**Background**

Builders of machine tools, feeders and packaging lines need a servo motor that bolts to an existing 130 mm servo mounting and runs from a 200 V drive they already use. We make motion components on our own casting, stamping and winding lines and will sell it as a catalogue motor, 30,000 a year.

**Goals**

- 850 W: 5.39 N m continuous at 1500 rpm, 13.8 N m peak, 3000 rpm top speed.
- Absolute position at 20 bits a turn, with whole turns counted while the drive is off.
- 20,000 h bearing life at rated speed under the full radial load.
- Factory cost of EUR 150 or less.

**Constraints**

- Mounting: 130 mm square flange, four 9 mm holes on a 145 mm circle, spigot 110 h7 and 6 mm high.
- Shaft end: 19 h6, 40 mm long, tip 58 mm from the flange face, 5 mm keyway, M5 thread in the end. No brake.
- Shaft load: 490 N radial at the tip and 98 N axial.
- Room: at most 155 mm behind the flange face and 120 mm from the axis to the top of the connectors. The other three sides stay within the flange's square.
- Mass: 6.5 kg or less.
- Drive: three-phase 200 V, 6.9 A continuous, 17 A peak. It holds the overload protection and safe torque off.
- Feedback cable: 5 V, one RS-485 pair, and a 3.6 V backup cell in the cable.
- Cable plugs: four-pin size 18-10 for power, ten-pin CM10 type for feedback.
- Environment: 0 to 40 °C in use, storage down to -20 °C, coolant splash. IP67 except at the shaft opening, where customers may add a 45 mm oil seal.

**Design reasoning**

## What the shaft asks for

5.39 N m × 157 rad/s is 847 W. At the stator bore of 83.6 mm and a stack of 36 mm, the peak shear on the rotor is 2 × 13.8 / (π × 0.0836² × 0.036) = 35 kPa, and 14 kPa continuously. That is reasonable for a closed motor without a fan.

The bearings' centres lie 10 and 85.5 mm behind the flange face. A pull of 490 N at the tip loads the front bearing with 490 × 143.5 / 75.5 = 931 N and the rear one with 441 N.

## Layout choices

| Question | Chosen | Alternative | Why it loses |
|---|---|---|---|
| Winding | Twelve separate teeth, one coil each | Distributed winding in a one-piece ring | End turns of about 25 mm a side, against 10, lengthen the front end and add copper that heats but makes no torque |
| Winding access | Teeth wound singly, then welded into a ring | One-piece ring, needle-wound | Finished coils are 0.9 mm apart; a needle needs about 3 |
| Coil joints | Ring-shaped circuit board on 24 pins | Hand-laid jumpers | 720,000 hand joints a year do not suit EUR 150 |
| Power connector | Box cast on the rear bracket | Terminal box over the frame | Roughly 116 mm high, just inside 120, but one more casting and gasket |
| Encoder | Disc on the motor shaft | Encoder with its own bearings and coupling | About 25 mm more length makes 162 mm; the limit is 155 |

The housing is an extruded frame between two cast brackets, all aluminium. In iron, at 2.7 times the density, these three would add well over 1 kg and break the 6.5 kg limit.

## Torque from 6.9 A

Twelve teeth face ten poles. Each coil has 38 turns of 0.95 mm wire, and four in series make a phase of 152 turns. I estimate 0.87 N m/A with warm magnets. Less 5% for ends and skew and 0.1 N m of drag, that gives 5.6 N m at 6.9 A and 13.9 N m at 17 A. At 3000 rpm the motor generates 0.87 × 314 / √3 = 158 V between lines, or about 175 V with magnets at 0 °C. The winding's inductance takes more once current flows.

Copper loss follows from 31 g of wire a coil: 19.7 m and 0.49 Ω a phase, so 3 × 6.9² × 0.49 = 70 W cold and close to 100 W hot. The coils are potted in heat-conducting resin to carry this to the frame.

The rotor carries two rows of ten crowned magnets, offset by 3° against cogging. Both rows use the same core pack, one turned over. A magnet pulls outward with only about 36 N at 3000 rpm (9.4 g at 39 mm); bond and glass-fibre band hold it. The band clears the stator by 0.5 mm.

## Keeping the stator tight in a hot aluminium frame

The frame outgrows the steel by 0.0014 mm/K at 120 mm diameter. Our plant limits shrink fits to 0.1 mm, and a fit of 0.09 mm would be gone near 85 °C. So the parts stay at 150 °C while epoxy sets in the 0.09 mm of play there. Metal and film are then 0.18 mm tight at 20 °C and 0.07 mm at 100 °C. At -20 °C the 4 mm wall carries about 114 MPa, and 140 MPa where the keyway leaves 3.25 mm; 6063-T6 yields near 170 MPa. The keyway's sharp corners add to this.

The shrink fit widens the frame, so its 122 mm registers are turned to size afterwards, true to the stator bore.

## Shaft and bearings

The shaft is C45. Its weakest place is the undercut behind the 19 mm end: 490 N × 40 mm on 18.4 mm gives 32 MPa in bending, and peak torque adds 11 MPa of shear. The notch about doubles the bending, to 64 MPa; turned C45 stands roughly 200 MPa of it in endless rotation.

A 6006 sits at the front. With a dynamic rating of about 13.2 kN it lasts (13.2 / 0.931)³ million turns, or over 31,000 h at 1500 rpm. A retainer plate clamps its outer ring; a collar and a circlip hold its inner ring. A push on the shaft therefore ends in the flange. It can shift the shaft by the circlip's 0.1 mm of room and the bearing's own play, which cannot close the encoder's 0.5 mm reading gap. The rear 6004 slides in a steel sleeve under a 75 N wave washer, which takes up heat growth.

Peak torque also passes the joint between frame and front bracket. Four M6 screws at 4.5 N m clamp with about 15 kN, and friction holds some 2,200 N at their circle, where 13.8 N m asks for 203 N.

## Reading the shaft without a coupling

The glass disc is bonded to a hub on a 1 : 10 taper and centred by its tracks to 0.002 mm. A selected shim sets 0.5 mm between disc and sensor. A ring magnet on the hub serves the turn counter. The sensor, the counter and the board's other chips aren't in the model yet. With the shaft fixed at the front, 60 K of warming opens the reading gap by about 0.07 mm.

## Pieces and processes at 30,000 a year

| Piece | Material | Process and what it asks |
|---|---|---|
| Front bracket | A356 | Gravity die casting, because our pressure dies take 7 mm walls and the flange is 12; fits turned |
| Frame | 6063-T6 | Extruded; constant section |
| Rear bracket, encoder cover, encoder base | A380 | Pressure die casting; draft, slides for the connector seats of bracket and cover |
| Stator and rotor sheets | M400-50A, 0.5 mm | Stamped; pegs lock the packs in the die |
| Tooth insulator | PPS-GF40 | Injection moulded |
| Slot liner | PET film | Die-cut, folded hot |
| Shaft | C45 | Turned, seats ground between centres |
| Bearing sleeve | C45 | Turned, honed once pressed in |
| Encoder hub | 6061-T6 | Turned |
| Balance rings, gap shim | Stainless 304 | Stamped |
| Bearing retainer | DC01 | Stamped, zinc plated |
| Connection and encoder boards | FR4 | Etched |
| Cover gasket | NBR | Die-cut |

Bought: bearings, magnets, wire, resin, banding tape, receptacles, code disc, light source, O-rings, receptacle gaskets, wiring plugs and headers, earth terminal, solder pins, stator key, wave washer, circlip, labels and fasteners.

## Leads beside a turning shaft

Three 2 mm² leads drop from the power receptacle through a window in its box to a keyed plug on the connection board. The bearing sleeve reaches through the board's bore, so board and sleeve fence the leads off from the rotor. The earth lead goes to an M4 screw in the rear bracket. Seven encoder wires make one short loop from the cover to the encoder board.

## Assembly and service

1. Wind the teeth, weld the ring and solder on the board. Shrink on the frame, bond, pot, then finish the frame.
2. Build and balance the rotor on its bearings.
3. Put the rotor in the front bracket. The retainer's screws go in through five holes in the rotor.
4. Guide the stator over, latch the phase plug and close the rear bracket.
5. Choose the shim, fit the encoder, plug in its harness and close the cover.
6. Measure the magnets' angle and store it on the encoder board.

Four screws open the cover for encoder service. If the base, hub or board has been off, the angle must be stored again.

## Check against the brief

- **Continuous torque, 850 W:** 5.6 N m estimated against 5.39, only 4% over; a field calculation must confirm it. The winding's rise, at most 90 K over 40 °C, is to be worked out and tested.
- **Peak torque:** 13.9 N m estimated against 13.8. The margin is thin and saturation could take it: work it out at 17 A before release, and lengthen the stack if it falls short; to be tested.
- **3000 rpm:** within reach unloaded, 175 V against 200; the torque left there is to be worked out from the inductance and tested.
- **20 bits and turn count:** not shown; the board's chips must be chosen and drawn, then tested. Accuracy will be nearer an arc minute, worse under heavy side load. The turn count depends on the cell in the cable.
- **Bearing life:** met for fatigue by calculation, 31,000 h against 20,000 at the more loaded bearing; the life of the grease in the sealed bearings is to be worked out from their temperature, and tested.
- **Shaft loads:** met; 64 MPa at the undercut against about 200, and 98 N on a circlip that holds several kN.
- **Mounting and shaft end:** met; 9 mm holes on 145 mm, spigot 109.965 to 110.000 mm and 6 mm high, shaft 18.987 to 19.000 mm and 40 mm long, tip at 58 mm, 5 mm keyway, M5.
- **Room:** met; 137 of 155 mm behind the flange face, 104 of 120 mm to the connector top, other sides within 130 mm square.
- **Mass:** met, 5.5 of 6.5 kg.
- **Drive, feedback cable and plugs:** both receptacles match; running with the drive is to be tested.
- **IP67:** O-rings at both brackets, gaskets under cover and receptacles; to be tested. The 45 mm seal seat is left empty.
- **0 to 40 °C, storage at -20 °C:** not shown for the frame at -20 °C; the stress at its keyway's corners must be worked out, and the keyway moved under a rib if it is too high; then to be tested.
- **EUR 150:** not costed; parts and process times must be priced before release. The connection board, separate teeth and stamped, self-locking packs serve it.

Known weak spot: wire and resin are class F, but plain PET liners hold the winding to about 130 °C. There is no thermistor, so the drive's overload setting must respect that. Hotter running would need class F liners.

design.py (build123d, millimetres) builds the pieces and their assembly, and ends with product, the parts list, where each made piece names the folder of its shop programs. Its other words: bodies: what moves as one, the first standing still; joins: how the copies of a body hold; joints: a tree, each at 0 in the pose drawn; flexible: thin and springy; cables: drawn only; order: each copy with the way it comes from, and how far; show: about six seconds of the product at work; stands: false if it is held, hung or bolted down; mounted: what a wall, door or bench holds; in_place: wound, tied or threaded where it sits; yearly: how many are made in a year; spec: the ratings, loads, sizes and flows of such a product; drives: what moves each axis; tools: tool points with their payload; tolerances: datums, sizes and fits that matter, by piece. Part 1 of 3:

FILE: design.py
"""AC servo motor, 130 mm flange: 850 W, 200 V, 5.39 N m at 1500 rpm, 20-bit absolute encoder, no brake.

Pieces are built about the motor's axis: Z runs rearward from the flange face, Y points up to the receptacles.
Ribs, lugs and screws repeat every quarter turn; their sizes are given for the top side.
"""
import functools
import math

from build123d import *


# Casting and machining
STOCK, FRONT_STOCK = 0.6, 1.2  # left on cast faces that are machined: from a pressure die, and from the front bracket's gravity die
DRAFT = 1  # degrees, outside
CORE_DRAFT = 2.5  # degrees, inside
BLEND, RIB_BLEND = 1.5, 0.8  # radii in cast corners
LEAD = 0.5  # lead-in chamfer of bores and spigots
POINT = 140  # degrees, point of the drills
PITCH = {2.5: 0.45, 3: 0.5, 4: 0.7, 5: 0.8, 6: 1}
CLEAR = {2.5: 2.9, 3: 3.4, 4: 4.5, 6: 6.6}

# Flange: the usual 130 servo flange, for four M8 bolts on a 145 circle, with a spigot 110 h7
FLANGE, FLANGE_T, FLANGE_CORNER = 130, 12, 23
BOLT_CIRCLE, BOLT_HOLE = 145, 9
BOLT_SEAT_D, BOLT_SEAT_DEPTH = 17, 1  # spot faces behind the flange, for M8 washers
JACK_ANGLE, JACK_M, JACK_DEPTH = 52.5, 4, 6  # tapped holes beside the bolt holes
SPIGOT_D, SPIGOT_H, SPIGOT_LIMITS = 109.98, 6, (109.965, 110)
RECESS_D, RECESS_FLOOR, HUB_D = 100, 2.5, 66
RECESS_RIB_T, RECESS_RIB_TOP, RECESS_RIB_ANGLE = 4, -1.5, 30
SEAL_D, SEAL_FLOOR, SHAFT_HOLE = 45, 0, 33  # empty seat for the optional oil seal
NOTCH_W, NOTCH_FLOOR_W, NOTCH_DEPTH = 12.6, 12, 8.4  # milled from the flange face, so that the screws' heads stay 0.8 under it
FRONT_WALL, FRONT_RIB_T, FRONT_RIB_TOP = 6, 3, 11  # inner face and inner ribs

# Frame
FRAME_FROM, FRAME_TO, BARREL_D = 18.5, 65, 128
RIB_IN, RIB_OUT, RIB_TOP = 27.5, 39, 64.7
GROOVE_W, GROOVE_DEPTH, GROOVE_PITCH = 3.6, 1.2, 5
TIE_CIRCLE, TIE_ANGLE, TIE_M, TIE_LENGTH = 136, 120, 6, 25
TIE_DEPTH, TIE_WASHER_T = 15, 1.6  # the washers are DIN 7980
KNURL_PITCH, KNURL_DEPTH = 0.8, 0.15  # on the heads of the socket screws
DOWEL_ANGLE, DOWEL_D, DOWEL_LENGTH, DOWEL_OUT, DOWEL_HOLE, DOWEL_HOLE_DEPTH = 60, 5, 10, 2.5, 5.2, 3  # clocks each bracket
DOWEL_TIGHT, REAM_STOCK, REAM_ROOM = 0.02, 0.2, 1
REGISTER_D, REGISTER_PLAY, REGISTER_DEPTH, REGISTER_H, ROOM_D = 122, 0.04, 4.5, 4.2, 115  # the brackets' spigots in the frame
RING_BORE, RING_CORD, RING_GROOVE_D, RING_GROOVE_W, RING_AT = 119, 1.5, 119.6, 2, 1.9  # O-rings on those spigots
FRAME_RAW_BORE, STATOR_SHOULDER_D = 116.5, 118
REGISTER_STOCK = 0.25  # stays in the frame's registers until the stator is in, because the shrink fit widens them

# Rear bracket
PLATE_TO, LUG_TO, REAR_TO = 69.5, 75.5, 97
SIDE_PLATE_W = 47
CONE_FRONT_D, CONE_REAR_D = 126.4, 120
FIN_FIRST, FIN_PITCH, FIN_COUNT = -24, 6, 11
FIN_FRONT_T, FIN_REAR_T, FIN_FRONT_D, FIN_REAR_D = 5, 2.4, 129.8, 126.6
BOX, BOX_AT, BOX_TOP, BOX_UNDER, BOX_CORNER, BOX_DRAFT, BOX_LIP_D = 35, 83.5, 81.8, 61.5, 1.5, 0.6, 130.4
POCKET, POCKET_CORNER, POCKET_FLOOR, WINDOW, WINDOW_AT = 28, 10.5, 66, (26, 22.5), 81.5  # way of the leads through the box
REAR_WALL, REAR_BOSS_D, REAR_BOSS_FROM, REAR_RIB_T, REAR_RIB_FROM, REAR_RIB_ANGLE = 93.5, 54, 78.5, 2.5, 88.5, 15
EARTH_R, EARTH_FACE, EARTH_M, EARTH_DEPTH = 41, 84, 4, 8
SEAT_D, SEAT_TO = 82, 109.4
SEAT_BORE, SEAT_BORE_FROM, PAD_D, PAD_TO, PILOT_D = 74, 106.6, 62, 98, 26  # room and pad for the encoder
EAR_IN, EAR_OUT, EAR_TOP = 16.5, 27.5, 44
EAR_CORE_D = 7  # hollows each ear's root from inside
COVER_SCREW_CIRCLE, COVER_SCREW_ANGLE, COVER_SCREW_M, COVER_SCREW_DEPTH = 90, 60, 3, 8
COVER_SCREW_LENGTH, COVER_WASHER_T = 12, 0.8

# Encoder cover
GASKET_T, GASKET_GAP = 0.8, 0.6  # all three gaskets, free and squeezed
COVER_FROM = SEAT_TO + GASKET_GAP
COVER_FLANGE_TO, COVER_TO, COVER_D, COVER_DRAFT, COVER_EDGE = 114.5, 137, 76, 2, 1.5
COVER_ROOM_D, COVER_WALL, COVER_LIP_D, COVER_LIP_H = 70.6, 2.4, 73.7, 2.4
BOSS, BOSS_X, BOSS_AT, BOSS_TOP = 23, -15, 124.5, 41.3
BOSS_HOLE, BOSS_SCREW_DEPTH = 14, 4.3

# Receptacles, both sealed: CE05-2A18-10PD, which has the sizes of MS3102 18-10 and its 1 1/8-18 UNEF thread, and CM10-R10P
POWER_FLANGE_T, POWER_HOLES, POWER_H, POWER_SCREW_M = 2.8, 27, 21.8, 3
POWER_THREAD_D, POWER_THREAD_PITCH, POWER_NECK_D, POWER_BORE = 28.6, 25.4 / 18, 26.6, 23.8
POWER_PINS, POWER_PIN_D, POWER_PIN_TIP = 7, 2.4, 19.3
POWER_BACK_D, POWER_BACK, POWER_CUPS, POWER_CUP_D, POWER_SCREW_DEPTH = 25, 7, 13, 3.4, 8.5
POWER_KEY_ANGLE = 180  # seen on the mating face, pins A to D of the insert 18-10 run clockwise from this key
POWER_PIN_ANGLE = {letter: POWER_KEY_ANGLE - 45 - 90 * k for k, letter in enumerate("ABCD")}
SIGNAL_FLANGE_T, SIGNAL_HOLES, SIGNAL_H, SIGNAL_D, SIGNAL_BORE, SIGNAL_SCREW_M = 1.8, 17.5, 9, 15, 12.8, 2.5
SIGNAL_BACK_D, SIGNAL_BACK, SIGNAL_CUPS, SIGNAL_PIN_PITCH = 13, 4, 7, 2.4
# The drive's encoder cable has the data pair on pins 1 and 2, 5 V on 4, the cell's minus and plus on 5 and 6, 0 V on 9 and the screen on 10.
HARNESS = (("red", 4), ("grey", 5), ("orange", 6), ("black", 9), ("blue", 1), ("white", 2), ("green", 10))  # wire and pin for each way of the board's plug

# Shaft: end 19 h6, with a keyway for the 5 x 5 key of JIS B 1301
TIP, END_D, END_LENGTH, NECK_D, NECK_LEAD = -58, 18.99, 40, 28, 3
END_LIMITS = (18.987, 19)
UNDERCUT_W, UNDERCUT_DEPTH, UNDERCUT_R, UNDERCUT_ANGLE = 2.5, 0.3, 0.8, 15  # DIN 509 E 0.8 x 0.3
KEY_W, KEY_DEPTH, KEY_LENGTH, KEY_ANGLE = 5, 3, 27.5, 126
END_M, END_DEPTH = 5, 12
CENTRE = {3: (3.2, 5.3, 2.6), 5: (5.3, 8.1, 4)}  # 60 degree centres DIN 332-D at both end threads: relief, mouth, depth of the relief
FRONT_BEARING, FRONT_BEARING_AT = (30, 55, 13), 3.5  # 6006: bore, outside, width
REAR_BEARING, REAR_BEARING_AT = (20, 42, 12), 79.5  # 6004
JOURNAL_TIGHT, SEAT_PLAY = 0.007, 0.02  # k5 on the shaft, which leaves the C3 bearings about 0.007 of clearance when warm; H7 in the front bracket
SEAT_LIMITS = (FRONT_BEARING[1], FRONT_BEARING[1] + 0.03)
CLIP_GROOVE_D, CLIP_GROOVE_W, CLIP_EDGE = 28.6, 1.6, 2.1  # for the circlip DIN 471 30 x 1.5, which takes a push on the shaft
CLIP_T, CLIP_BACK, CLIP_LUG, CLIP_LUG_W, CLIP_HOLE, CLIP_GAP = 1.5, 3.5, 5, 4, 2, 4.2
BEARING_RELIEF_D, BEARING_RELIEF_AT = 48, 1.4  # room for that circlip
SLEEVE_D, SLEEVE_TIGHT, SLEEVE_FROM, SLEEVE_PLAY, SLEEVE_MOUTH = 46, 0.08, 72.5, 0.01, 43  # steel seat of the rear bearing, H6 warm or cold; it reaches through the connection board
COLLAR_D, CORE_SEAT_D, CORE_TIGHT, WAIST_D, TAIL_D = 37, 32, 0.08, 25, 16
CORE_KEY_AT, CORE_KEY_PLAY = 14.3, 0.05  # floor of the groove that clocks the rotor's packs and rings
STUB_D, STUB_TAPER, STUB_FROM, STUB_TO = 11, 0.1, 99, 107.5  # the encoder hub's seat, a taper of 1 : 10
RETAINER_T, RETAINER_BORE, RETAINER_D, RETAINER_CIRCLE = 2, 49, 73, 63
RETAINER_SCREWS, RETAINER_ANGLE, RETAINER_M, RETAINER_DEPTH, DRIVER_HOLE = 5, 90, 3, 7.5, 6.2  # they go in through holes in the rotor
RETAINER_PINCH = 0.15  # the bearing stands this far out of its boss, so that the retainer clamps it
FRONT_BEARING_TO = FRONT_BEARING_AT + FRONT_BEARING[2]
FRONT_BOSS_TO = FRONT_BEARING_TO - RETAINER_PINCH
WAVE_OD, WAVE_ID, WAVE_T, WAVE_H = 41.6, 35, 0.5, 2  # 4 high when free

# Stator: twelve teeth of 38 turns
TEETH, SHEET_T, SHEETS, STACK_FROM = 12, 0.5, 72, 24
STACK = SHEETS * SHEET_T
STACK_MIDDLE, STACK_TO = STACK_FROM + STACK / 2, STACK_FROM + STACK
# A bonded shrink fit: frame and stator go together hot, and stay at 150 C until an epoxy film has set in the 0.09 of play that they have there.
STATOR_D, STATOR_TIGHT, STATOR_BORE = 120, 0.09, 83.6
LOCK_KEY, LOCK_KEY_AT, LOCK_KEY_LENGTH, LOCK_KEY_PLAY = 2, 59.7, 32, 0.1  # clocks the stator in the frame
TOOTH_W, YOKE_AT, SHOE_W, SHOE_ROOT, SHOE_TIP, SLOT_CORNER = 11, 53, 17, 43.3, 42, 0.5
TONGUE_AT, TONGUE_D, TONGUE_PLAY, WELD_GROOVE_R = 57.5, 2, 0.04, 0.6
DIMPLE_D, DIMPLE_TIGHT, DIMPLE_H, TOOTH_DIMPLES = 2, 0.02, 0.25, ((0, 47), (0, 55.5))  # each sheet's pegs lock it into the next
SKIRT_T, SKIRT_H, BRIDGE_H, BRIDGE_EDGE, BRIDGE_WALL, CHEEK_T, CHEEK_H, CHEEK_W = 0.8, 2.5, 3.4, 1.2, 1.6, 1.3, 10.8, (19, 26.6)
LINER_T, LINER_BEND, LINER_LIP_TO, LINER_FLAP_TO, LINER_OVER = 0.25, 0.3, 11.2, 42.6, 2.2  # it stands out of the stack at both ends: 2.4 from wire to iron
LINER_LENGTH = STACK + 2 * LINER_OVER
COIL_W = TOOTH_W + 2 * (LINER_T + SKIRT_T)
COIL_IN, COIL_OUT = 44.4, YOKE_AT - LINER_T - SKIRT_T
COIL_BUILD, WIRE_D = 6.9, 0.95
TERMINALS, TERMINAL_D, TERMINAL_TIGHT, TERMINAL_POST = ((-4, 53.6), (4, 53.6)), 1, 0.04, 3  # pins for each coil's start and finish
TERMINAL_DEPTH, TERMINAL_NECK, TERMINAL_COLLAR, TERMINAL_POINT, TERMINAL_HOLE = 3, 2, (2, 0.5), 1.2, 1.3
LINK_BOARD_D, LINK_BOARD_BORE, BOARD_T = 111, 49, 1.6
LINK_BOARD_AT = STACK_TO + CHEEK_H + TERMINAL_NECK + TERMINAL_COLLAR[1]
RESIN_D, RESIN_COVER, RESIN_BEAD_D = 112.6, 0.8, 103.6  # the resin covers the insulators and the pins' joints
HEADER_ANGLE, HEADER_R, HEADER_PITCH, HEADER_HOLE = 240, 38.5, 5.7, 1.8  # keyed header for the phase leads
HEADER_W, HEADER_H, HEADER_BACK, HEADER_MOUTH, HEADER_DEPTH = 20, 10.5, -3, 12, 9
LEAD_PLUG_W, LEAD_PLUG_H, LEAD_PLUG_AT, LEAD_PLUG_TO, LEAD_D = 17, 6.5, 5.5, 26, 2.6
HEADER_PIN_D, HEADER_PIN_COLLAR, HEADER_PIN_TIP, CONTACT_D, CONTACT_FROM, CONTACT_TO = 1.6, (2.6, 0.5), 10.5, 3, 4, 23

# Rotor: two rows of ten crowned magnets
POLES, ROW_SKEW, CORE_D, NIB_H = 10, 3, 74, 0.6
MAGNET_W, MAGNET_T, MAGNET_CROWN, BAND_T = 21.5, 4, 16.5, 0.3
BALANCE_D, BALANCE_T = 81, 2.5
CORE_DIMPLE_R, TAB_CORNER = 24, 0.25

# Encoder
SHIM_D, SHIM_T = 59, 0.4  # chosen from 0.1 to 0.7, in steps of 0.05, to give the reading gap
BASE_AT = PAD_TO + SHIM_T
BASE_D, BASE_FLAT, BASE_T, BASE_PILOT_H, BASE_BORE, BASE_PLAY = 60, 29, 2.5, 3.4, 21, 0.02
BASE_SCREW_CIRCLE, BASE_SCREW_M, BASE_SCREW_DEPTH = 53, 3, 6.5
SHROUD_D, SHROUD_T, SHROUD_TO = 45.6, 2, 111
POST_CIRCLE, POST_ANGLE, POST_D, POST_M, POST_DEPTH = 49, 60, 6, 2.5, 5.5
PEG_D, PEG_LENGTH, PEG_DEPTH, PEG_HOLE, BASE_PEG_ANGLE, BOARD_PEG_ANGLE = 2.5, 6, 3.5, 2.55, 150, 30  # dowels: one clocks the base, two place the board
BASE_PEG_HOLE = 2.7  # the pilot centres the base, so its dowel has room; the poles' angle is stored once the base is fast
TRACK_R, LAMP_D, LAMP_RIM_D, LAMP_SEAT, LAMP_BOSS_D, LAMP_BOSS_TO = 17.5, 4.7, 5.4, 104, 8.6, 107.5
LAMP_PINS, LAMP_SLOT = 2.54, 4.7  # the sleeved leads take 3.3; the slot is 4 wide at its floor
HUB_FROM, HUB_FLOOR, HUB_SLEEVE_D, HUB_FLANGE_D, HUB_FLANGE_T, HUB_M, HUB_DEPTH = 101.5, 108.2, 20, 22, 2, 3, 10
HUB_PEG_AT, HUB_KEY_AT, HUB_KEY_LENGTH = 104.5, 3.9, 5  # a fourth dowel, across the hub, runs in a keyway of the taper
DISC_AT, DISC_D, DISC_BORE, DISC_T, DISC_PLAY, GLUE_PLAY = 110.5, 39, 14, 1, 0.3, 0.06  # the disc has room to be centred by its tracks
COUNT_MAGNET, COUNT_MAGNET_AT, HUB_STEP_D, HUB_GRIP = (8, 12, 3), 113.5, 10, 3
HUB_TO = COUNT_MAGNET_AT + COUNT_MAGNET[2] + HUB_GRIP
READ_GAP, SENSOR_H = 0.5, 0.9  # from the disc to the sensor's window; lines of 0.107 pitch keep 98% of their contrast
BOARD_AT, BOARD_D, BOARD_BORE = DISC_AT + DISC_T + READ_GAP + SENSOR_H, 58, 14
SOCKET_AT, SOCKET_WAYS, SOCKET_PITCH, SOCKET_H, PLUG_H, PLUG_TIGHT = (-10, 14), 7, 2, 6.6, 8.5, 0.06
LAMP_SOCKET_AT, LAMP_WAYS = (0, -22.5), 2

# Labels, left blank: width round the barrel, length, middle along the axis
RATING_PLATE, WARNING_LABEL, LABEL_T = (27.5, 37, 41.5), (20, 38, 43), 0.15


def polar(radius, angle):
    return radius * math.cos(math.radians(angle)), radius * math.sin(math.radians(angle))


def slope(angle):
    return math.tan(math.radians(angle))


def level(z):
    return Plane.XY.offset(z)


def roof(y, x=0, z=0):
    """A plane that looks down on the axis from the receptacles' side."""
    return Plane((x, y, z), x_dir=(1, 0, 0), z_dir=(0, -1, 0))


def section(*corners):
    """A half section to revolve about Z, from corners (diameter, z) or (diameter, z, corner radius)."""
    with BuildSketch(Plane.XZ) as half:
        Polygon(*[(c[0] / 2, c[1]) for c in corners], align=None)
        for d, z, radius in (c for c in corners if len(c) == 3):
            fillet(half.vertices().sort_by_distance((d / 2, z, 0))[0], radius)
    return half.sketch


def drill_depth(m, depth):
    return depth + 2.5 * PITCH[m]


@functools.cache
def tapped(m, depth):
    """What a blind tapped hole takes away, along +Z from its countersunk mouth."""
    core, bottom, sink = m - PITCH[m], drill_depth(m, depth), PITCH[m] / 2
    with BuildPart() as hole:
        revolve(section((0, 0), (m + 2 * sink, 0), (m, sink), (m, depth), (core, depth), (core, bottom), (0, bottom + core / 2 / slope(POINT / 2))), Axis.Z)
    return hole.part


@functools.cache
def reamed(d, depth):
    """What a blind reamed hole takes away, along +Z from its countersunk mouth."""
    core, bottom = round(d - REAM_STOCK, 1), depth + REAM_ROOM
    with BuildPart() as hole:
        revolve(section((0, 0), (d + LEAD, 0), (d, LEAD / 2), (d, depth), (core, depth), (core, bottom), (0, bottom + core / 2 / slope(POINT / 2))), Axis.Z)
    return hole.part


@functools.cache
def centred(m, depth):
    """What a tapped centre hole takes away, along +Z from the shaft's end."""
    relief, mouth, deep = CENTRE[m]
    with BuildPart() as hole:
        add(tapped(m, depth))
        revolve(section((0, 0), (mouth, 0), (relief, (mouth - relief) / 2 / slope(30)), (relief, deep), (0, deep + relief / 2 / slope(POINT / 2))), Axis.Z)
    return hole.part


def rod(d, z0, z1, draft=0):
    """A round plug from z0 to z1 that narrows on its way by the draft."""
    with BuildPart() as plug:
        revolve(section((0, z0), (d, z0), (d - 2 * abs(z1 - z0) * slope(draft), z1), (0, z1)), Axis.Z)
    return plug.part


def register_cut(face, way):
    """What turning takes from a bracket at the frame: its face at z = face, and the grooved spigot that points along way."""
    d, z = REGISTER_D - REGISTER_PLAY, lambda h: face + way * h
    near, far = RING_AT - RING_GROOVE_W / 2, RING_AT + RING_GROOVE_W / 2
    return section((2 * FLANGE, face), (d, face), (d, z(near)), (RING_GROOVE_D, z(near)), (RING_GROOVE_D, z(far)), (d, z(far)),
                   (d, z(REGISTER_H - LEAD)), (d - 4 * LEAD, z(REGISTER_H + LEAD)), (2 * FLANGE, z(REGISTER_H + LEAD)))


def rib_pads(corner=1, which=(-1, 1)):
    """Outline of the frame's ribs as the brackets carry them on; -1 is the rib with the screw."""
    with BuildSketch() as pads:
        with PolarLocations(0, 4):
            with Locations(*[(side * (RIB_IN + RIB_OUT) / 2, FLANGE / 2 - 10) for side in which]):
                RectangleRounded(RIB_OUT - RIB_IN, 20, corner)
    return pads.sketch


def eared_ring():
    """Outline of the encoder's seat, its gasket and the cover's flange."""
    with BuildSketch() as outline:
        Circle(SEAT_D / 2)
        with PolarLocations(0, 4):
            with Locations(((EAR_IN + EAR_OUT) / 2, EAR_TOP - 10)):
                RectangleRounded(EAR_OUT - EAR_IN, 20, BLEND)
        fillet([v for v in outline.vertices() if abs(math.hypot(v.X, v.Y) - SEAT_D / 2) < 0.01 and min(abs(v.X), abs(v.Y)) > 1], BLEND)
    return outline.sketch


# ---------------------------------------------------------------- housing

@functools.cache
def notch_core():
    """The recess for one front screw's head, open to the flange's edge."""
    x, y = polar(TIE_CIRCLE / 2, TIE_ANGLE)
    with BuildPart() as core:
        with BuildSketch(level(-FRONT_STOCK)):
            with Locations((x, y + 5)):
                SlotCenterToCenter(10, NOTCH_W, rotation=90)
        extrude(amount=NOTCH_DEPTH, taper=CORE_DRAFT)
    return core.part


@functools.cache
def front_casting():
    face, lean = FRAME_FROM + FRONT_STOCK, 2 * slope(CORE_DRAFT)
    spigot, end, boss = SPIGOT_D + 2 * FRONT_STOCK, FRAME_FROM + REGISTER_H, FRONT_BOSS_TO + FRONT_STOCK
    with BuildPart() as casting:
        # Flange, neck and the pads that meet the frame's ribs
        with BuildSketch(level(-FRONT_STOCK)):
            RectangleRounded(FLANGE, FLANGE, FLANGE_CORNER)
        extrude(amount=FLANGE_T + FRONT_STOCK, taper=DRAFT)
        with BuildSketch(level(-FRONT_STOCK)):
            add(rib_pads())
        extrude(amount=face + FRONT_STOCK, taper=DRAFT)
        add(rod(BARREL_D + 0.25, FLANGE_T - 1, face, DRAFT))
        roots = casting.edges(Select.NEW)
        fillet([e for e in roots if e.center().Z > FLANGE_T + 1 and e.length < face - FLANGE_T + 1 or min(abs(e.center().X), abs(e.center().Y)) > RIB_OUT], BLEND)
        # Both spigots
        revolve(section((0, -SPIGOT_H), (spigot - 0.3, -SPIGOT_H), (spigot, -FRONT_STOCK, 1), (REGISTER_D, -FRONT_STOCK), (REGISTER_D + 2 * FRONT_STOCK, face),
                        (REGISTER_D + 2 * FRONT_STOCK - 0.3, end), (0, end)), Axis.Z)
        # Front recess, and the room for the coil ends round the bearing boss
        deep = RECESS_FLOOR + SPIGOT_H
        revolve(section((HUB_D, -SPIGOT_H), (HUB_D + deep * lean, RECESS_FLOOR, 1), (RECESS_D - deep * lean, RECESS_FLOOR, 1.5), (RECESS_D, -SPIGOT_H)), Axis.Z, mode=Mode.SUBTRACT)
        revolve(section((0, end), (0, boss), (HUB_D - 2, boss), (HUB_D - 2 + (boss - FRONT_WALL) * lean, FRONT_WALL, 1.5),
                        (ROOM_D - (end - FRONT_WALL) * lean, FRONT_WALL, 1.5), (ROOM_D, end)), Axis.Z, mode=Mode.SUBTRACT)
        # Three ribs in the recess; inside, a rib and a boss for each of the retainer's screws
        with BuildSketch(level(RECESS_FLOOR + 1)):
            with PolarLocations((HUB_D + RECESS_D) / 4, 3, RECESS_RIB_ANGLE):
                Rectangle((RECESS_D - HUB_D) / 2 + 4, RECESS_RIB_T + 0.5)
        extrude(amount=RECESS_RIB_TOP - RECESS_FLOOR - 1, taper=3)
        fillet([e for e in casting.edges(Select.NEW) if e.center().Z > RECESS_RIB_TOP + 0.1], RIB_BLEND)
        with BuildSketch(level(FRONT_WALL - 1)):
            with PolarLocations((HUB_D + ROOM_D) / 4, RETAINER_SCREWS, RETAINER_ANGLE):
                Rectangle((ROOM_D - HUB_D) / 2 + 6, FRONT_RIB_T + 0.5)
        extrude(amount=FRONT_RIB_TOP - FRONT_WALL + 1, taper=CORE_DRAFT)
        fillet([e for e in casting.edges(Select.NEW) if e.center().Z < FRONT_RIB_TOP - 0.1], BLEND - 0.1)
        with PolarLocations(RETAINER_CIRCLE / 2, RETAINER_SCREWS, RETAINER_ANGLE):
            add(rod(8.4, FRONT_WALL - 1, boss, CORE_DRAFT))
        # Cored: bearing seat and notches. The hub stays shut under its riser, and is bored out.
        seat, floor = FRONT_BEARING[1] - 2 * FRONT_STOCK, FRONT_BEARING_AT + FRONT_STOCK
        revolve(section((0, floor), (seat - (boss - floor) * lean, floor, 1.5), (seat, boss), (0, boss)), Axis.Z, mode=Mode.SUBTRACT)
        with PolarLocations(0, 4):
            add(notch_core(), mode=Mode.SUBTRACT)
    return casting.part


def make_front_bracket():
    seat = FRONT_BEARING[1] + SEAT_PLAY
    with BuildPart() as bracket:
        add(front_casting())
        # Turned: flange face and spigot, the frame's register, seal seat and bearing seat. The register's end is skimmed to its height, so that it never bottoms in the frame.
        revolve(section((2 * FLANGE, 0), (SPIGOT_D, 0), (SPIGOT_D, LEAD - SPIGOT_H), (SPIGOT_D - 2 * LEAD, -SPIGOT_H), (2 * FLANGE, -SPIGOT_H)), Axis.Z, mode=Mode.SUBTRACT)
        revolve(register_cut(FRAME_FROM, 1), Axis.Z, mode=Mode.SUBTRACT)
        revolve(section((0, -SPIGOT_H), (SEAL_D + 2 * LEAD, -SPIGOT_H), (SEAL_D, LEAD - SPIGOT_H), (SEAL_D, SEAL_FLOOR), (SHAFT_HOLE, SEAL_FLOOR), (SHAFT_HOLE, BEARING_RELIEF_AT),
                        (BEARING_RELIEF_D, BEARING_RELIEF_AT), (BEARING_RELIEF_D, FRONT_BEARING_AT), (seat, FRONT_BEARING_AT), (seat, FRONT_BOSS_TO - LEAD), (seat + 2 * LEAD, FRONT_BOSS_TO),
                        (RETAINER_CIRCLE + 14, FRONT_BOSS_TO), (RETAINER_CIRCLE + 14, FRAME_FROM), (0, FRAME_FROM)), Axis.Z, mode=Mode.SUBTRACT)
        # Milled floors of the notches; drilled, spot-faced and tapped holes
        x, y = polar(TIE_CIRCLE / 2, TIE_ANGLE)
        with BuildSketch():
            with PolarLocations(0, 4), Locations((x, y + 5)):
                SlotCenterToCenter(10, NOTCH_FLOOR_W, rotation=90)
        extrude(amount=NOTCH_DEPTH, mode=Mode.SUBTRACT)
        with PolarLocations(BOLT_CIRCLE / 2, 4, 45):
            add(rod(BOLT_HOLE, 0, FLANGE_T), mode=Mode.SUBTRACT)
            add(rod(BOLT_SEAT_D, FLANGE_T - BOLT_SEAT_DEPTH, FRAME_FROM), mode=Mode.SUBTRACT)
        with PolarLocations(BOLT_CIRCLE / 2, 4, JACK_ANGLE):
            add(tapped(JACK_M, JACK_DEPTH), mode=Mode.SUBTRACT)
        with PolarLocations(TIE_CIRCLE / 2, 4, TIE_ANGLE):
            add(rod(CLEAR[TIE_M], NOTCH_DEPTH, FRAME_FROM), mode=Mode.SUBTRACT)
        with Locations(polar(TIE_CIRCLE / 2, DOWEL_ANGLE)):
            add(rod(DOWEL_HOLE, FRAME_FROM - DOWEL_HOLE_DEPTH, FRAME_FROM), mode=Mode.SUBTRACT)
        with Locations((0, 0, FRONT_BOSS_TO)), PolarLocations(RETAINER_CIRCLE / 2, RETAINER_SCREWS, RETAINER_ANGLE):
            add(tapped(RETAINER_M, RETAINER_DEPTH), rotation=(180, 0, 0), mode=Mode.SUBTRACT)
    return bracket.part


def frame_profile():
    """The extruded section: a barrel with eight grooved ribs."""
    middle = (RIB_IN + RIB_OUT) / 2
    with BuildSketch() as profile:
        Circle(BARREL_D / 2)
        with PolarLocations(0, 4), Locations((-middle, RIB_TOP - 10), (middle, RIB_TOP - 10)):
            Rectangle(RIB_OUT - RIB_IN, 20)
        with PolarLocations(0, 4), Locations((-middle, RIB_TOP), (middle, RIB_TOP)), GridLocations(GROOVE_PITCH, 0, 2, 1):
            Rectangle(GROOVE_W, 2 * GROOVE_DEPTH, mode=Mode.SUBTRACT)
        fillet([v for v in profile.vertices() if max(abs(v.X), abs(v.Y)) > RIB_TOP - GROOVE_DEPTH - 0.1 and min(abs(v.X), abs(v.Y)) > 1], 0.4)
        fillet([v for v in profile.vertices() if abs(math.hypot(v.X, v.Y) - BARREL_D / 2) < 0.01 and min(abs(v.X), abs(v.Y)) > 1], 0.8)
        Circle(FRAME_RAW_BORE / 2, mode=Mode.SUBTRACT)
    return profile.sketch


def frame_bore(register=REGISTER_D):
    """The turned bore from the rear end to the front, as (diameter, z): registers, stator seat and its shoulder."""
    return [(register + 2 * LEAD, FRAME_TO), (register, FRAME_TO - LEAD), (register, FRAME_TO - REGISTER_DEPTH), (STATOR_D + LEAD, FRAME_TO - REGISTER_DEPTH),
            (STATOR_D, FRAME_TO - REGISTER_DEPTH - LEAD), (STATOR_D, STACK_FROM), (STATOR_SHOULDER_D, STACK_FROM), (STATOR_SHOULDER_D, FRAME_FROM + REGISTER_DEPTH),
            (register, FRAME_FROM + REGISTER_DEPTH), (register, FRAME_FROM + LEAD), (register + 2 * LEAD, FRAME_FROM)]


def make_frame():
    with BuildPart() as frame:
        with BuildSketch(level(FRAME_FROM)):
            add(frame_profile())
        extrude(amount=FRAME_TO - FRAME_FROM)
        revolve(section((0, FRAME_TO), *frame_bore(), (0, FRAME_FROM)), Axis.Z, mode=Mode.SUBTRACT)
        with BuildSketch(level(FRAME_FROM)):  # keyway for the stator; it stays inside the O-rings' bores
            Rectangle(LOCK_KEY_AT + (LOCK_KEY + LOCK_KEY_PLAY) / 2, LOCK_KEY + LOCK_KEY_PLAY / 2, align=(Align.MIN, Align.CENTER))
        extrude(amount=FRAME_TO - FRAME_FROM, mode=Mode.SUBTRACT)
        for end, turn in ((FRAME_FROM, 0), (FRAME_TO, 180)):
            with Locations((0, 0, end)), PolarLocations(TIE_CIRCLE / 2, 4, TIE_ANGLE):
                add(tapped(TIE_M, TIE_DEPTH), rotation=(turn, 0, 0), mode=Mode.SUBTRACT)
            with Locations((*polar(TIE_CIRCLE / 2, DOWEL_ANGLE), end)):
                add(reamed(DOWEL_D - DOWEL_TIGHT, DOWEL_LENGTH - DOWEL_OUT), rotation=(turn, 0, 0), mode=Mode.SUBTRACT)
    return frame.part


@functools.cache
def fin(x):
    """The cooling fin that stands x from the middle of a side: thinner and taller toward the rear."""
    front, rear = (math.sqrt((d / 2) ** 2 - x ** 2) for d in (FIN_FRONT_D, FIN_REAR_D))
    foot, start, end = rear - 8, FRAME_TO - STOCK, REAR_TO - 0.5
    with BuildPart() as blade:
        with BuildSketch(Plane.YZ.offset(x)) as side:
            Polygon((foot, start), (front, start), (rear, end), (foot, end), align=None)
            fillet(side.vertices().sort_by_distance((rear, end, 0))[0], 2)
        extrude(amount=FIN_PITCH / 2, both=True)
        with BuildSketch(Plane.XZ):
            Polygon((x - FIN_FRONT_T / 2, start), (x + FIN_FRONT_T / 2, start), (x + FIN_REAR_T / 2, end), (x - FIN_REAR_T / 2, end), align=None)
        extrude(amount=-FLANGE, mode=Mode.INTERSECT)
        fillet([e for e in blade.edges() if abs(e.center().X - x) > 0.5 and e.center().Y > foot + 1 and e.center().Z > start + 1], 0.8)
    return blade.part


@functools.cache
def power_box():
    front, rear = BOX_AT - BOX / 2, BOX_AT + BOX / 2
    wide, narrow = (BOX / 2 + way * BOX / 2 * slope(BOX_DRAFT) for way in (1, -1))
    with BuildPart() as box:
        with BuildSketch(roof(BOX_TOP + STOCK)) as plan:
            Polygon((-wide, front), (wide, front), (narrow, rear), (-narrow, rear), align=None)
            fillet(plan.vertices(), BOX_CORNER)
        extrude(amount=BOX_TOP + STOCK - 52)
        with BuildSketch(Plane.YZ) as side:  # it overhangs the rear face
            Polygon((52, front), (FLANGE, front), (FLANGE, rear), (BOX_UNDER + 1.5, rear), (BOX_UNDER - 0.5, REAR_TO), (52, REAR_TO), align=None)
            fillet(side.vertices().sort_by_distance((BOX_UNDER, rear, 0))[0], 2)
        extrude(amount=BOX, both=True, mode=Mode.INTERSECT)
        with BuildSketch(level(FRAME_TO - STOCK)):  # lip at its foot, on the frame's side
            Circle(BOX_LIP_D / 2)
            Rectangle(BOX + 1, FLANGE, align=(Align.CENTER, Align.MIN), mode=Mode.INTERSECT)
        extrude(amount=front + BOX_CORNER - FRAME_TO + STOCK)
    return box.part


@functools.cache
def box_core():
    """The pocket under the power receptacle and the window in its floor."""
    with BuildPart() as core:
        with BuildSketch(roof(BOX_TOP + STOCK, z=BOX_AT)):
            RectangleRounded(POCKET, POCKET, POCKET_CORNER)
        extrude(amount=BOX_TOP + STOCK - POCKET_FLOOR, taper=2)
        with BuildSketch(roof(POCKET_FLOOR, z=WINDOW_AT)):
            RectangleRounded(*WINDOW, POCKET_CORNER - 0.5)
        extrude(amount=13, taper=2)
    return core.part


def outer_flanks(edges):
    """Those of the edges that run along the axis at the foot of a pad or lug, on the side toward the flange's corner."""
    return [e for e in edges if abs(min(abs(e.center().X), abs(e.center().Y)) - RIB_OUT) < 0.5 and e.bounding_box().size.Z > 2]


@functools.cache
def rear_casting():
    face, lean = FRAME_TO - STOCK, 2 * slope(CORE_DRAFT)
    end, wall, pad, seat_to = FRAME_TO - REGISTER_H, REAR_WALL - STOCK, PAD_TO + STOCK, SEAT_TO + STOCK
    with BuildPart() as casting:
        # Plate with the ribs' pads and three side plates; the four screw lugs are longer
        with BuildSketch(level(face)):
            add(rib_pads(which=(1,)))
            with PolarLocations(FLANGE / 2 - 5, 3, 180, 270):
                RectangleRounded(10, SIDE_PLATE_W, 0.8)
        extrude(amount=PLATE_TO - face, taper=DRAFT)
        with BuildSketch(level(face)):
            add(rib_pads(which=(-1,)))
        extrude(amount=LUG_TO - face, taper=DRAFT)
        add(rod(BARREL_D, face, PLATE_TO, DRAFT))
        fillet(outer_flanks(casting.edges(Select.NEW)), RIB_BLEND)
        # Spigot and cone, fins, power box, encoder seat
        revolve(section((0, end), (REGISTER_D + 2 * STOCK - 0.3, end), (REGISTER_D + 2 * STOCK, face), (CONE_FRONT_D, PLATE_TO), (CONE_REAR_D, REAR_TO, 0.4), (0, REAR_TO)), Axis.Z)
        fillet(outer_flanks(casting.edges(Select.NEW)), RIB_BLEND)
        places = [FIN_FIRST + k * FIN_PITCH for k in range(FIN_COUNT)]
        with PolarLocations(0, 3, 90, 270):
            add([fin(x) for x in places])
        add([fin(x) for x in places if abs(x) > BOX / 2 + FIN_REAR_T] + [power_box()])
        with BuildSketch(level(REAR_TO - 1)):
            offset(eared_ring(), 0.2, kind=Kind.INTERSECTION)
        extrude(amount=seat_to - REAR_TO + 1, taper=DRAFT)
        # Room for the leads round the bearing boss, with six ribs and the screws' bosses
        revolve(section((0, end), (ROOM_D, end), (ROOM_D - (REAR_WALL - end) * lean, REAR_WALL, 1.5), (REAR_BOSS_D + (REAR_WALL - REAR_BOSS_FROM) * lean, REAR_WALL, 1.5),
                        (REAR_BOSS_D, REAR_BOSS_FROM), (0, REAR_BOSS_FROM)), Axis.Z, mode=Mode.SUBTRACT)
        with BuildSketch(level(REAR_WALL + 1)):
            with PolarLocations((REAR_BOSS_D + ROOM_D) / 4 - 0.5, 6, REAR_RIB_ANGLE):
                Rectangle((ROOM_D - REAR_BOSS_D) / 2 + 2, REAR_RIB_T + 0.5)
        extrude(amount=REAR_RIB_FROM - REAR_WALL - 1, taper=CORE_DRAFT)
        fillet([e for e in casting.edges(Select.NEW) if e.center().Z > REAR_RIB_FROM + 0.1], RIB_BLEND)
        with PolarLocations(BASE_SCREW_CIRCLE / 2, 3):
            add(rod(8, REAR_WALL + 1, REAR_RIB_FROM - 1.5, CORE_DRAFT))
        with Locations((EARTH_R, 0)):
            add(rod(10.4, REAR_WALL + 1, EARTH_FACE, CORE_DRAFT))
        # Cored: the sleeve's seat, encoder room, screw holes, the box
        seat, hole, room = SLEEVE_D - 2 * STOCK, PILOT_D - 2 * STOCK, SEAT_BORE - 2 * STOCK
        revolve(section((0, REAR_BOSS_FROM), (seat + 0.3, REAR_BOSS_FROM), (seat - 0.8, wall), (hole - 0.4, wall), (hole, pad), (PAD_D, pad), (PAD_D + 1, REAR_TO),
                        (room - 1, REAR_TO, 1), (room, seat_to), (0, seat_to)), Axis.Z, mode=Mode.SUBTRACT)
        with PolarLocations(TIE_CIRCLE / 2, 4, TIE_ANGLE):
            add(rod(CLEAR[TIE_M] - 0.5, face, LUG_TO, 1.5), mode=Mode.SUBTRACT)
        with PolarLocations(COVER_SCREW_CIRCLE / 2, 4, COVER_SCREW_ANGLE):
            add(rod(COVER_SCREW_M - PITCH[COVER_SCREW_M], seat_to, seat_to - 7, 1.5), mode=Mode.SUBTRACT)
        with PolarLocations(COVER_SCREW_CIRCLE / 2 - 3, 4, COVER_SCREW_ANGLE):
            add(rod(EAR_CORE_D, REAR_WALL, REAR_TO, 20), mode=Mode.SUBTRACT)
        add(box_core(), mode=Mode.SUBTRACT)
    return casting.part


def make_rear_bracket():
    with BuildPart() as bracket:
        add(rear_casting())
        # Turned: the frame's register, the sleeve's seat, encoder pilot and pad, cover seat
        revolve(register_cut(FRAME_TO, -1), Axis.Z, mode=Mode.SUBTRACT)
        revolve(section((0, REAR_BOSS_FROM), (SLEEVE_D + 2 * LEAD, REAR_BOSS_FROM), (SLEEVE_D, REAR_BOSS_FROM + LEAD), (SLEEVE_D, REAR_WALL), (PILOT_D, REAR_WALL), (PILOT_D, PAD_TO - LEAD),
                        (PILOT_D + 2 * LEAD, PAD_TO), (PAD_D + 2, PAD_TO), (PAD_D + 2, SEAT_BORE_FROM), (SEAT_BORE, SEAT_BORE_FROM), (SEAT_BORE, SEAT_TO),
                        (FLANGE, SEAT_TO), (FLANGE, SEAT_TO + 1), (0, SEAT_TO + 1)), Axis.Z, mode=Mode.SUBTRACT)
        # Milled top of the box, drilled and tapped holes
        with BuildSketch(roof(BOX_TOP, z=BOX_AT)):
            Rectangle(BOX + 2, BOX + 2)
        extrude(amount=-1, mode=Mode.SUBTRACT)
        with Locations(roof(BOX_TOP, z=BOX_AT)), GridLocations(POWER_HOLES, POWER_HOLES, 2, 2):
            add(tapped(POWER_SCREW_M, POWER_SCREW_DEPTH), mode=Mode.SUBTRACT)
        with PolarLocations(TIE_CIRCLE / 2, 4, TIE_ANGLE):
            add(rod(CLEAR[TIE_M], FRAME_TO, LUG_TO), mode=Mode.SUBTRACT)
        with Locations(polar(TIE_CIRCLE / 2, DOWEL_ANGLE)):
            add(rod(DOWEL_HOLE, FRAME_TO, FRAME_TO + DOWEL_HOLE_DEPTH), mode=Mode.SUBTRACT)
        with Locations((EARTH_R, 0, EARTH_FACE)):
            add(tapped(EARTH_M, EARTH_DEPTH), mode=Mode.SUBTRACT)
        with Locations((0, 0, PAD_TO)), PolarLocations(BASE_SCREW_CIRCLE / 2, 3):
            add(tapped(BASE_SCREW_M, BASE_SCREW_DEPTH), rotation=(180, 0, 0), mode=Mode.SUBTRACT)
        with Locations((*polar(BASE_SCREW_CIRCLE / 2, BASE_PEG_ANGLE), PAD_TO)):
            add(reamed(PEG_D - DOWEL_TIGHT, PEG_DEPTH), rotation=(180, 0, 0), mode=Mode.SUBTRACT)
        with Locations((0, 0, SEAT_TO)), PolarLocations(COVER_SCREW_CIRCLE / 2, 4, COVER_SCREW_ANGLE):
            add(tapped(COVER_SCREW_M, COVER_SCREW_DEPTH), rotation=(180, 0, 0), mode=Mode.SUBTRACT)
    return bracket.part


def sleeve_bore():
    """The sleeve's bore from its mouth, as (diameter, z)."""
    seat = REAR_BEARING[1] + SLEEVE_PLAY
    return [(SLEEVE_MOUTH + 2 * LEAD, SLEEVE_FROM), (SLEEVE_MOUTH, SLEEVE_FROM + LEAD), (SLEEVE_MOUTH, REAR_BOSS_FROM - 2), (seat, REAR_BOSS_FROM), (seat, REAR_WALL)]


def make_bearing_sleeve():
    """Drawn with the bore to which it is honed once it is pressed in."""
    outside = SLEEVE_D + SLEEVE_TIGHT
    with BuildPart() as sleeve:
        revolve(section(*sleeve_bore(), (outside - 2 * LEAD, REAR_WALL), (outside, REAR_WALL - 2 * LEAD), (outside, SLEEVE_FROM)), Axis.Z)
    return sleeve.part


@functools.cache
def cover_casting():
    lean, lip, inside = 2 * slope(COVER_DRAFT), COVER_FROM - COVER_LIP_H, COVER_TO - COVER_WALL
    front, rear = BOSS_AT - BOSS / 2, BOSS_AT + BOSS / 2
    wide, narrow = (BOSS / 2 + way * BOSS / 2 * slope(DRAFT) for way in (1, -1))
    with BuildPart() as cover:
        with BuildSketch(level(COVER_FROM)):
            add(eared_ring())
        extrude(amount=COVER_FLANGE_TO - COVER_FROM, taper=DRAFT)
        revolve(section((0, lip), (COVER_LIP_D - 2 * LEAD, lip), (COVER_LIP_D - 0.2, lip + LEAD), (COVER_LIP_D, COVER_FROM), (COVER_D, COVER_FLANGE_TO),
                        (COVER_D - (COVER_TO - COVER_FLANGE_TO) * lean, COVER_TO, COVER_EDGE), (0, COVER_TO)), Axis.Z)
        with BuildSketch(roof(BOSS_TOP, BOSS_X)) as plan:  # boss of the encoder receptacle
            Polygon((-wide, front), (wide, front), (narrow, rear), (-narrow, rear), align=None)
            fillet(plan.vertices().group_by(Axis.Y)[-1], 1)
        extrude(amount=BOSS_TOP - 22)
        fillet([e for e in cover.edges(Select.NEW) if e.bounding_box().size.Z > BOSS / 2], RIB_BLEND)
        revolve(section((0, lip), (COVER_ROOM_D, lip), (COVER_ROOM_D - (inside - lip) * lean, inside, 1), (0, inside)), Axis.Z, mode=Mode.SUBTRACT)
        with Locations(roof(BOSS_TOP, BOSS_X, BOSS_AT)):
            add(rod(BOSS_HOLE, 0, 17, 2), mode=Mode.SUBTRACT)
        with PolarLocations(COVER_SCREW_CIRCLE / 2, 4, COVER_SCREW_ANGLE):
            add(rod(CLEAR[COVER_SCREW_M] + 0.2, COVER_FROM, COVER_FLANGE_TO, 1.5), mode=Mode.SUBTRACT)
    return cover.part


def make_encoder_cover():
    with BuildPart() as cover:
        add(cover_casting())
        with Locations(roof(BOSS_TOP, BOSS_X, BOSS_AT)), GridLocations(SIGNAL_HOLES, SIGNAL_HOLES, 2, 2):
            add(tapped(SIGNAL_SCREW_M, BOSS_SCREW_DEPTH), mode=Mode.SUBTRACT)
    return cover.part


def make_cover_gasket():
    with BuildPart() as gasket:
        with BuildSketch():
            add(eared_ring())
            Circle(SEAT_BORE / 2, mode=Mode.SUBTRACT)
            with PolarLocations(COVER_SCREW_CIRCLE / 2, 4, COVER_SCREW_ANGLE):
                Circle(CLEAR[COVER_SCREW_M] / 2, mode=Mode.SUBTRACT)
        extrude(amount=GASKET_T)
    return gasket.part


def make_bearing_retainer():
    with BuildPart() as retainer:
        with BuildSketch():
            Circle(RETAINER_D / 2)
            Circle(RETAINER_BORE / 2, mode=Mode.SUBTRACT)
            with PolarLocations(RETAINER_CIRCLE / 2, RETAINER_SCREWS, RETAINER_ANGLE):
                Circle(CLEAR[RETAINER_M] / 2, mode=Mode.SUBTRACT)
        extrude(amount=RETAINER_T)
    return retainer.part


def make_label(width, length):
    """Film that follows the barrel, on its top."""
    with BuildPart() as label:
        with BuildSketch():
            Circle(BARREL_D / 2 + LABEL_T)
            Circle(BARREL_D / 2, mode=Mode.SUBTRACT)
        extrude(amount=length, both=True)
        with BuildSketch(roof(FLANGE)):
            RectangleRounded(width, length, 2)
        extrude(amount=FLANGE, mode=Mode.INTERSECT)
    return label.part

# ---------------------------------------------------------------- stator

def lamination(outline, dimples, pierced):
    """A sheet with half-sheared pegs. The last of a pack is pierced there instead, so that the packs leave the die apart."""
    with BuildPart() as sheet:
        extrude(outline, amount=SHEET_T)
        with Locations(*dimples):
            add(rod(DIMPLE_D, 0, SHEET_T if pierced else DIMPLE_H), mode=Mode.SUBTRACT)
            if not pierced:
                add(rod(DIMPLE_D + DIMPLE_TIGHT, SHEET_T, SHEET_T + DIMPLE_H))
    return sheet.part


@functools.cache
def tooth_outline():
    half, far, outside = 180 / TEETH, STATOR_D, (STATOR_D + STATOR_TIGHT) / 2
    with BuildSketch() as outline:
        Polygon((0, 0), polar(far, 90 - half), polar(far, 90 + half), align=None)
        Circle(outside, mode=Mode.INTERSECT)
        Circle(STATOR_BORE / 2, mode=Mode.SUBTRACT)
        with BuildSketch(mode=Mode.PRIVATE) as slots:
            Polygon((TOOTH_W / 2, YOKE_AT), (TOOTH_W / 2, SHOE_ROOT), (SHOE_W / 2, SHOE_TIP), (SHOE_W / 2, 0), (far, 0), (far, YOKE_AT), align=None)
            fillet([v for v in slots.vertices() if abs(v.X - TOOTH_W / 2) < 0.01], SLOT_CORNER)
            mirror(about=Plane.YZ)
        add(slots.sketch, mode=Mode.SUBTRACT)
        with Locations((0, LOCK_KEY_AT)):
            RectangleRounded(LOCK_KEY + LOCK_KEY_PLAY / 2, LOCK_KEY + 2 * LOCK_KEY_PLAY, 0.15, mode=Mode.SUBTRACT)
        with Locations(polar(TONGUE_AT, 90 - half)):  # tongue and groove line the neighbours up
            Circle(TONGUE_D / 2)
        with Locations(polar(TONGUE_AT, 90 + half)):
            Circle((TONGUE_D + TONGUE_PLAY) / 2, mode=Mode.SUBTRACT)
        with Locations(polar(outside, 90 - half), polar(outside, 90 + half)):  # the welds between the teeth lie in these grooves
            Circle(WELD_GROOVE_R, mode=Mode.SUBTRACT)
    return outline.sketch


def make_stator_lamination():
    return lamination(tooth_outline(), TOOTH_DIMPLES, pierced=False)


def make_stator_end_lamination():
    return lamination(tooth_outline(), TOOTH_DIMPLES, pierced=True)


def liner_line():
    """Corners of the slot liner's middle line: lip under the coil, flank, back, and the flap along the slot's middle."""
    half, flank, under, back = 180 / TEETH, (COIL_W - LINER_T) / 2, COIL_IN - LINER_T / 2, COIL_OUT + LINER_T / 2
    return [(LINER_LIP_TO, under), (flank, under), (flank, back), *[(y * slope(half) - 0.6 * LINER_T, y) for y in (back, LINER_FLAP_TO)]]


@functools.cache
def make_slot_liner():
    """It wraps one side of a coil. Its creased flap is held open for winding, and then parts the coil from its neighbour."""
    with BuildPart() as liner:
        with BuildSketch():
            with BuildLine():
                FilletPolyline(*liner_line(), radius=LINER_BEND + LINER_T / 2)
            trace(line_width=LINER_T)
        extrude(amount=LINER_LENGTH / 2, both=True)
    return liner.part


@functools.cache
def bridge_core():
    """The hollow under the insulator's bridge."""
    with BuildPart() as core:
        with BuildSketch():
            with Locations((0, (COIL_IN + COIL_OUT) / 2)):
                RectangleRounded(TOOTH_W - BRIDGE_WALL, COIL_OUT - COIL_IN, 0.8)
        extrude(amount=BRIDGE_H - BRIDGE_WALL, taper=2)
    return core.part


@functools.cache
def make_tooth_insulator():
    """Stands on the stack's end at z = 0; its skirts reach down into both slots and carry the liners."""
    inner, outer, side = COIL_IN - LINER_T, COIL_OUT + LINER_T, TOOTH_W / 2 + SKIRT_T
    with BuildPart() as insulator:
        with BuildSketch(roof(outer + 0.5)) as bridge:
            Rectangle(2 * side, BRIDGE_H, align=(Align.CENTER, Align.MIN))
            fillet(bridge.vertices().group_by(Axis.Y)[-1], BRIDGE_EDGE)
        extrude(amount=outer - inner + 1)
        add(bridge_core(), mode=Mode.SUBTRACT)
        with BuildSketch():
            for width, middle in zip(CHEEK_W, (inner - CHEEK_T / 2, outer + CHEEK_T / 2)):
                with Locations((0, middle)):
                    Rectangle(width, CHEEK_T)
            with Locations(*[(x, outer + TERMINAL_POST / 2) for x, _ in TERMINALS]):
                Rectangle(TERMINAL_POST, TERMINAL_POST)
        extrude(amount=CHEEK_H, taper=0.6)
        with Locations(*TERMINALS):
            add(rod(TERMINAL_D - TERMINAL_TIGHT, CHEEK_H - TERMINAL_DEPTH, CHEEK_H), mode=Mode.SUBTRACT)
        with BuildSketch() as skirts:
            flank, reach = TOOTH_W / 2, CHEEK_W[1] / 2
            Polygon((flank, inner - 0.4), (side, inner - 0.4), (side, outer), (reach, outer), (reach, YOKE_AT), (flank, YOKE_AT), align=None)
            fillet(skirts.vertices().sort_by_distance((flank, YOKE_AT, 0))[0], SLOT_CORNER)
            mirror(about=Plane.YZ)
        extrude(amount=-SKIRT_H)
    return insulator.part


@functools.cache
def make_coil():
    """38 turns as one body, about the stack's middle."""
    length, top = STACK + 2 * BRIDGE_H, STACK / 2 + CHEEK_H
    with BuildPart() as coil:
        with BuildSketch(roof(COIL_OUT)):
            RectangleRounded(COIL_W + 2 * COIL_BUILD, length + 2 * COIL_BUILD, BRIDGE_EDGE + COIL_BUILD)
        extrude(amount=COIL_OUT - COIL_IN, taper=180 / TEETH)
        with BuildSketch(roof(COIL_OUT)):
            RectangleRounded(COIL_W, length, BRIDGE_EDGE)
        extrude(amount=COIL_OUT - COIL_IN, mode=Mode.SUBTRACT)
        fillet([e for f in coil.faces().filter_by(Axis.Y) for e in f.edges()], WIRE_D / 2)
        for x, y in TERMINALS:
            with BuildLine(Plane.YZ.offset(x)) as way:
                FilletPolyline((COIL_OUT - 1.5, top - 2), (COIL_OUT - 1.5, top + WIRE_D), (y, top + WIRE_D), radius=WIRE_D)
            with BuildSketch(Plane(way.line @ 0, z_dir=way.line % 0)):
                Circle(WIRE_D / 2 - 0.01)
            sweep()
            with Locations((x, y)):
                add(rod(TERMINAL_D + 2 * WIRE_D, top, top + 2 * WIRE_D))
                add(rod(TERMINAL_D, top, top + 2 * WIRE_D), mode=Mode.SUBTRACT)
    return coil.part


@functools.cache
def make_terminal_pin():
    """From the top of its post: neck for the wire, collar for the board, and a point that finds the board's hole."""
    collar, seat = TERMINAL_COLLAR[0], TERMINAL_NECK + TERMINAL_COLLAR[1]
    with BuildPart() as pin:
        revolve(section((0, -TERMINAL_DEPTH), (TERMINAL_D - 0.4, -TERMINAL_DEPTH), (TERMINAL_D, 0.3 - TERMINAL_DEPTH), (TERMINAL_D, TERMINAL_NECK), (collar, TERMINAL_NECK), (collar, seat),
                        (TERMINAL_D, seat), (TERMINAL_D, seat + BOARD_T), (0.2, seat + BOARD_T + TERMINAL_POINT), (0, seat + BOARD_T + TERMINAL_POINT)), Axis.Z)
    return pin.part


def make_slot_resin():
    """A twelfth of the casting, from the middle of one tooth to the next, about the stack's middle: it fills the slot and encloses coil ends, pins and the board's rim."""
    half, board = 180 / TEETH, LINK_BOARD_AT - STACK_MIDDLE
    front, rear = -STACK / 2 - CHEEK_H - RESIN_COVER, board + BOARD_T + TERMINAL_POINT + RESIN_COVER
    tooth = [Pos(0, 0, -STACK / 2) * extrude(tooth_outline(), STACK), make_coil(), *[Pos(x, y, STACK / 2 + CHEEK_H) * make_terminal_pin() for x, y in TERMINALS],
             *[side * part for side in (Location(), FORWARD) for part in (make_slot_liner(), Pos(0, 0, STACK / 2) * make_tooth_insulator())]]
    with BuildPart() as resin:
        ring = section((STATOR_BORE, front), (RESIN_D, front, 0.5), (RESIN_D, rear, 0.5), (RESIN_BEAD_D, rear, 0.5), (RESIN_BEAD_D, board + BOARD_T), (LINK_BOARD_D, board + BOARD_T),
                       (LINK_BOARD_D, board), (STATOR_BORE, board))
        revolve(ring.rotate(Axis.Z, 90 - half), Axis.Z, 2 * half)
        for part in tooth:
            add([part.rotate(Axis.Z, turn) for turn in (-half, half)], mode=Mode.SUBTRACT)
        add(resin.solids().sort_by(SortBy.VOLUME)[-1], mode=Mode.REPLACE)
    return resin.part


def header_pins():
    return [polar(HEADER_R + k * HEADER_PITCH, HEADER_ANGLE) for k in (-1, 0, 1)]


def make_connection_board():
    with BuildPart() as board:
        with BuildSketch():
            Circle(LINK_BOARD_D / 2)
            Circle(LINK_BOARD_BORE / 2, mode=Mode.SUBTRACT)
            with PolarLocations(0, TEETH), Locations(*TERMINALS):
                Circle(TERMINAL_HOLE / 2, mode=Mode.SUBTRACT)
            with Locations(*header_pins()):
                Circle(HEADER_HOLE / 2, mode=Mode.SUBTRACT)
        extrude(amount=BOARD_T)
    return board.part


# ---------------------------------------------------------------- rotor

def taper(z):
    """Diameter of the encoder hub's seat."""
    return STUB_D - (z - STUB_FROM) * STUB_TAPER


def shaft_outline():
    """The shaft from tip to tail, as (diameter, z)."""
    front, rear, core = FRONT_BEARING[0] + JOURNAL_TIGHT, REAR_BEARING[0] + JOURNAL_TIGHT, CORE_SEAT_D + CORE_TIGHT
    neck, journal, collar = TIP + END_LENGTH, FRONT_BEARING_AT - CLIP_GROOVE_W - CLIP_EDGE, STACK_FROM - BALANCE_T
    core_to, rear_to = STACK_TO + BALANCE_T + 1.5, REAR_BEARING_AT + REAR_BEARING[2] + LEAD
    root, ramp = END_D - 2 * UNDERCUT_DEPTH, UNDERCUT_DEPTH / slope(UNDERCUT_ANGLE)
    return [(END_D - 2, TIP), (END_D, TIP + 1), (END_D, neck - UNDERCUT_W), (root, neck - UNDERCUT_W + ramp), (root, neck, UNDERCUT_R),
            (NECK_D - 1, neck), (NECK_D, neck + NECK_LEAD), (NECK_D, journal - 1), (front - 1, journal - 1), (front, journal),
            (front, FRONT_BEARING_TO), (COLLAR_D, FRONT_BEARING_TO), (COLLAR_D, collar), (core, collar), (core, core_to - 1), (core - 1, core_to), (WAIST_D, core_to, 1), (WAIST_D, REAR_BEARING_AT),
            (rear, REAR_BEARING_AT), (rear, rear_to - LEAD), (rear - 1, rear_to), (TAIL_D, rear_to), (TAIL_D, STUB_FROM), (STUB_D, STUB_FROM),
            (taper(STUB_TO - LEAD), STUB_TO - LEAD), (taper(STUB_TO - LEAD) - 2 * LEAD, STUB_TO)]


def keyways():
    """Drive key, rotor packs and encoder hub, all on one line: (width, floor, open end, closed end)."""
    return [(KEY_W, END_D / 2 - KEY_DEPTH, TIP, TIP + KEY_LENGTH), (KEY_W, CORE_KEY_AT, STACK_TO + BALANCE_T + 1.5, STACK_FROM - BALANCE_T - KEY_W / 2),
            (PEG_HOLE, HUB_KEY_AT, STUB_TO, STUB_TO - HUB_KEY_LENGTH)]


def make_shaft():
    """The core's seat carries a straight knurl. The keyway at the tip is empty: the key goes in with the driven hub."""
    with BuildPart() as shaft:
        revolve(section((0, TIP), *shaft_outline(), (0, STUB_TO)), Axis.Z)
        with Locations((0, 0, FRONT_BEARING_AT - CLIP_GROOVE_W)):
            add(make_ring(CLIP_GROOVE_D, COLLAR_D, CLIP_GROOVE_W), mode=Mode.SUBTRACT)
        for width, floor, mouth, end in keyways():
            start = mouth + math.copysign(width, mouth - end)
            with BuildSketch(roof(floor, z=(start + end) / 2)):
                SlotOverall(abs(end - start), width, rotation=90)
            extrude(amount=-END_D, mode=Mode.SUBTRACT)
        with Locations((0, 0, TIP)):
            add(centred(END_M, END_DEPTH), mode=Mode.SUBTRACT)
        with Locations((0, 0, STUB_TO)):
            add(centred(HUB_M, HUB_DEPTH), rotation=(180, 0, 0), mode=Mode.SUBTRACT)
    return shaft.part


def rotor_holes():
    """What laminations and rings share: the bore with its tab, and the holes for the retainer's screws and their driver, each under the middle of a pole."""
    with BuildSketch() as holes:
        Circle(CORE_SEAT_D / 2)
        with Locations((0, CORE_KEY_AT + 0.2)):
            RectangleRounded(KEY_W - CORE_KEY_PLAY, KEY_W, TAB_CORNER, align=(Align.CENTER, Align.MIN), mode=Mode.SUBTRACT)
        with PolarLocations(RETAINER_CIRCLE / 2, RETAINER_SCREWS, -90):
            Circle(DRIVER_HOLE / 2)
    return holes.sketch


@functools.cache
def core_outline():
    """Nibs on its rim space the magnets. They stand half the skew off the tab, so that two like packs, one turned over, give the whole of it."""
    with BuildSketch() as outline:
        Circle(CORE_D / 2 + NIB_H)
        with PolarLocations(CORE_D / 2, POLES, 90 + ROW_SKEW / 2):
            Rectangle(2 * MAGNET_T, MAGNET_W + 0.1, mode=Mode.SUBTRACT)
        Circle(CORE_D / 2)
        add(rotor_holes(), mode=Mode.SUBTRACT)
    return outline.sketch
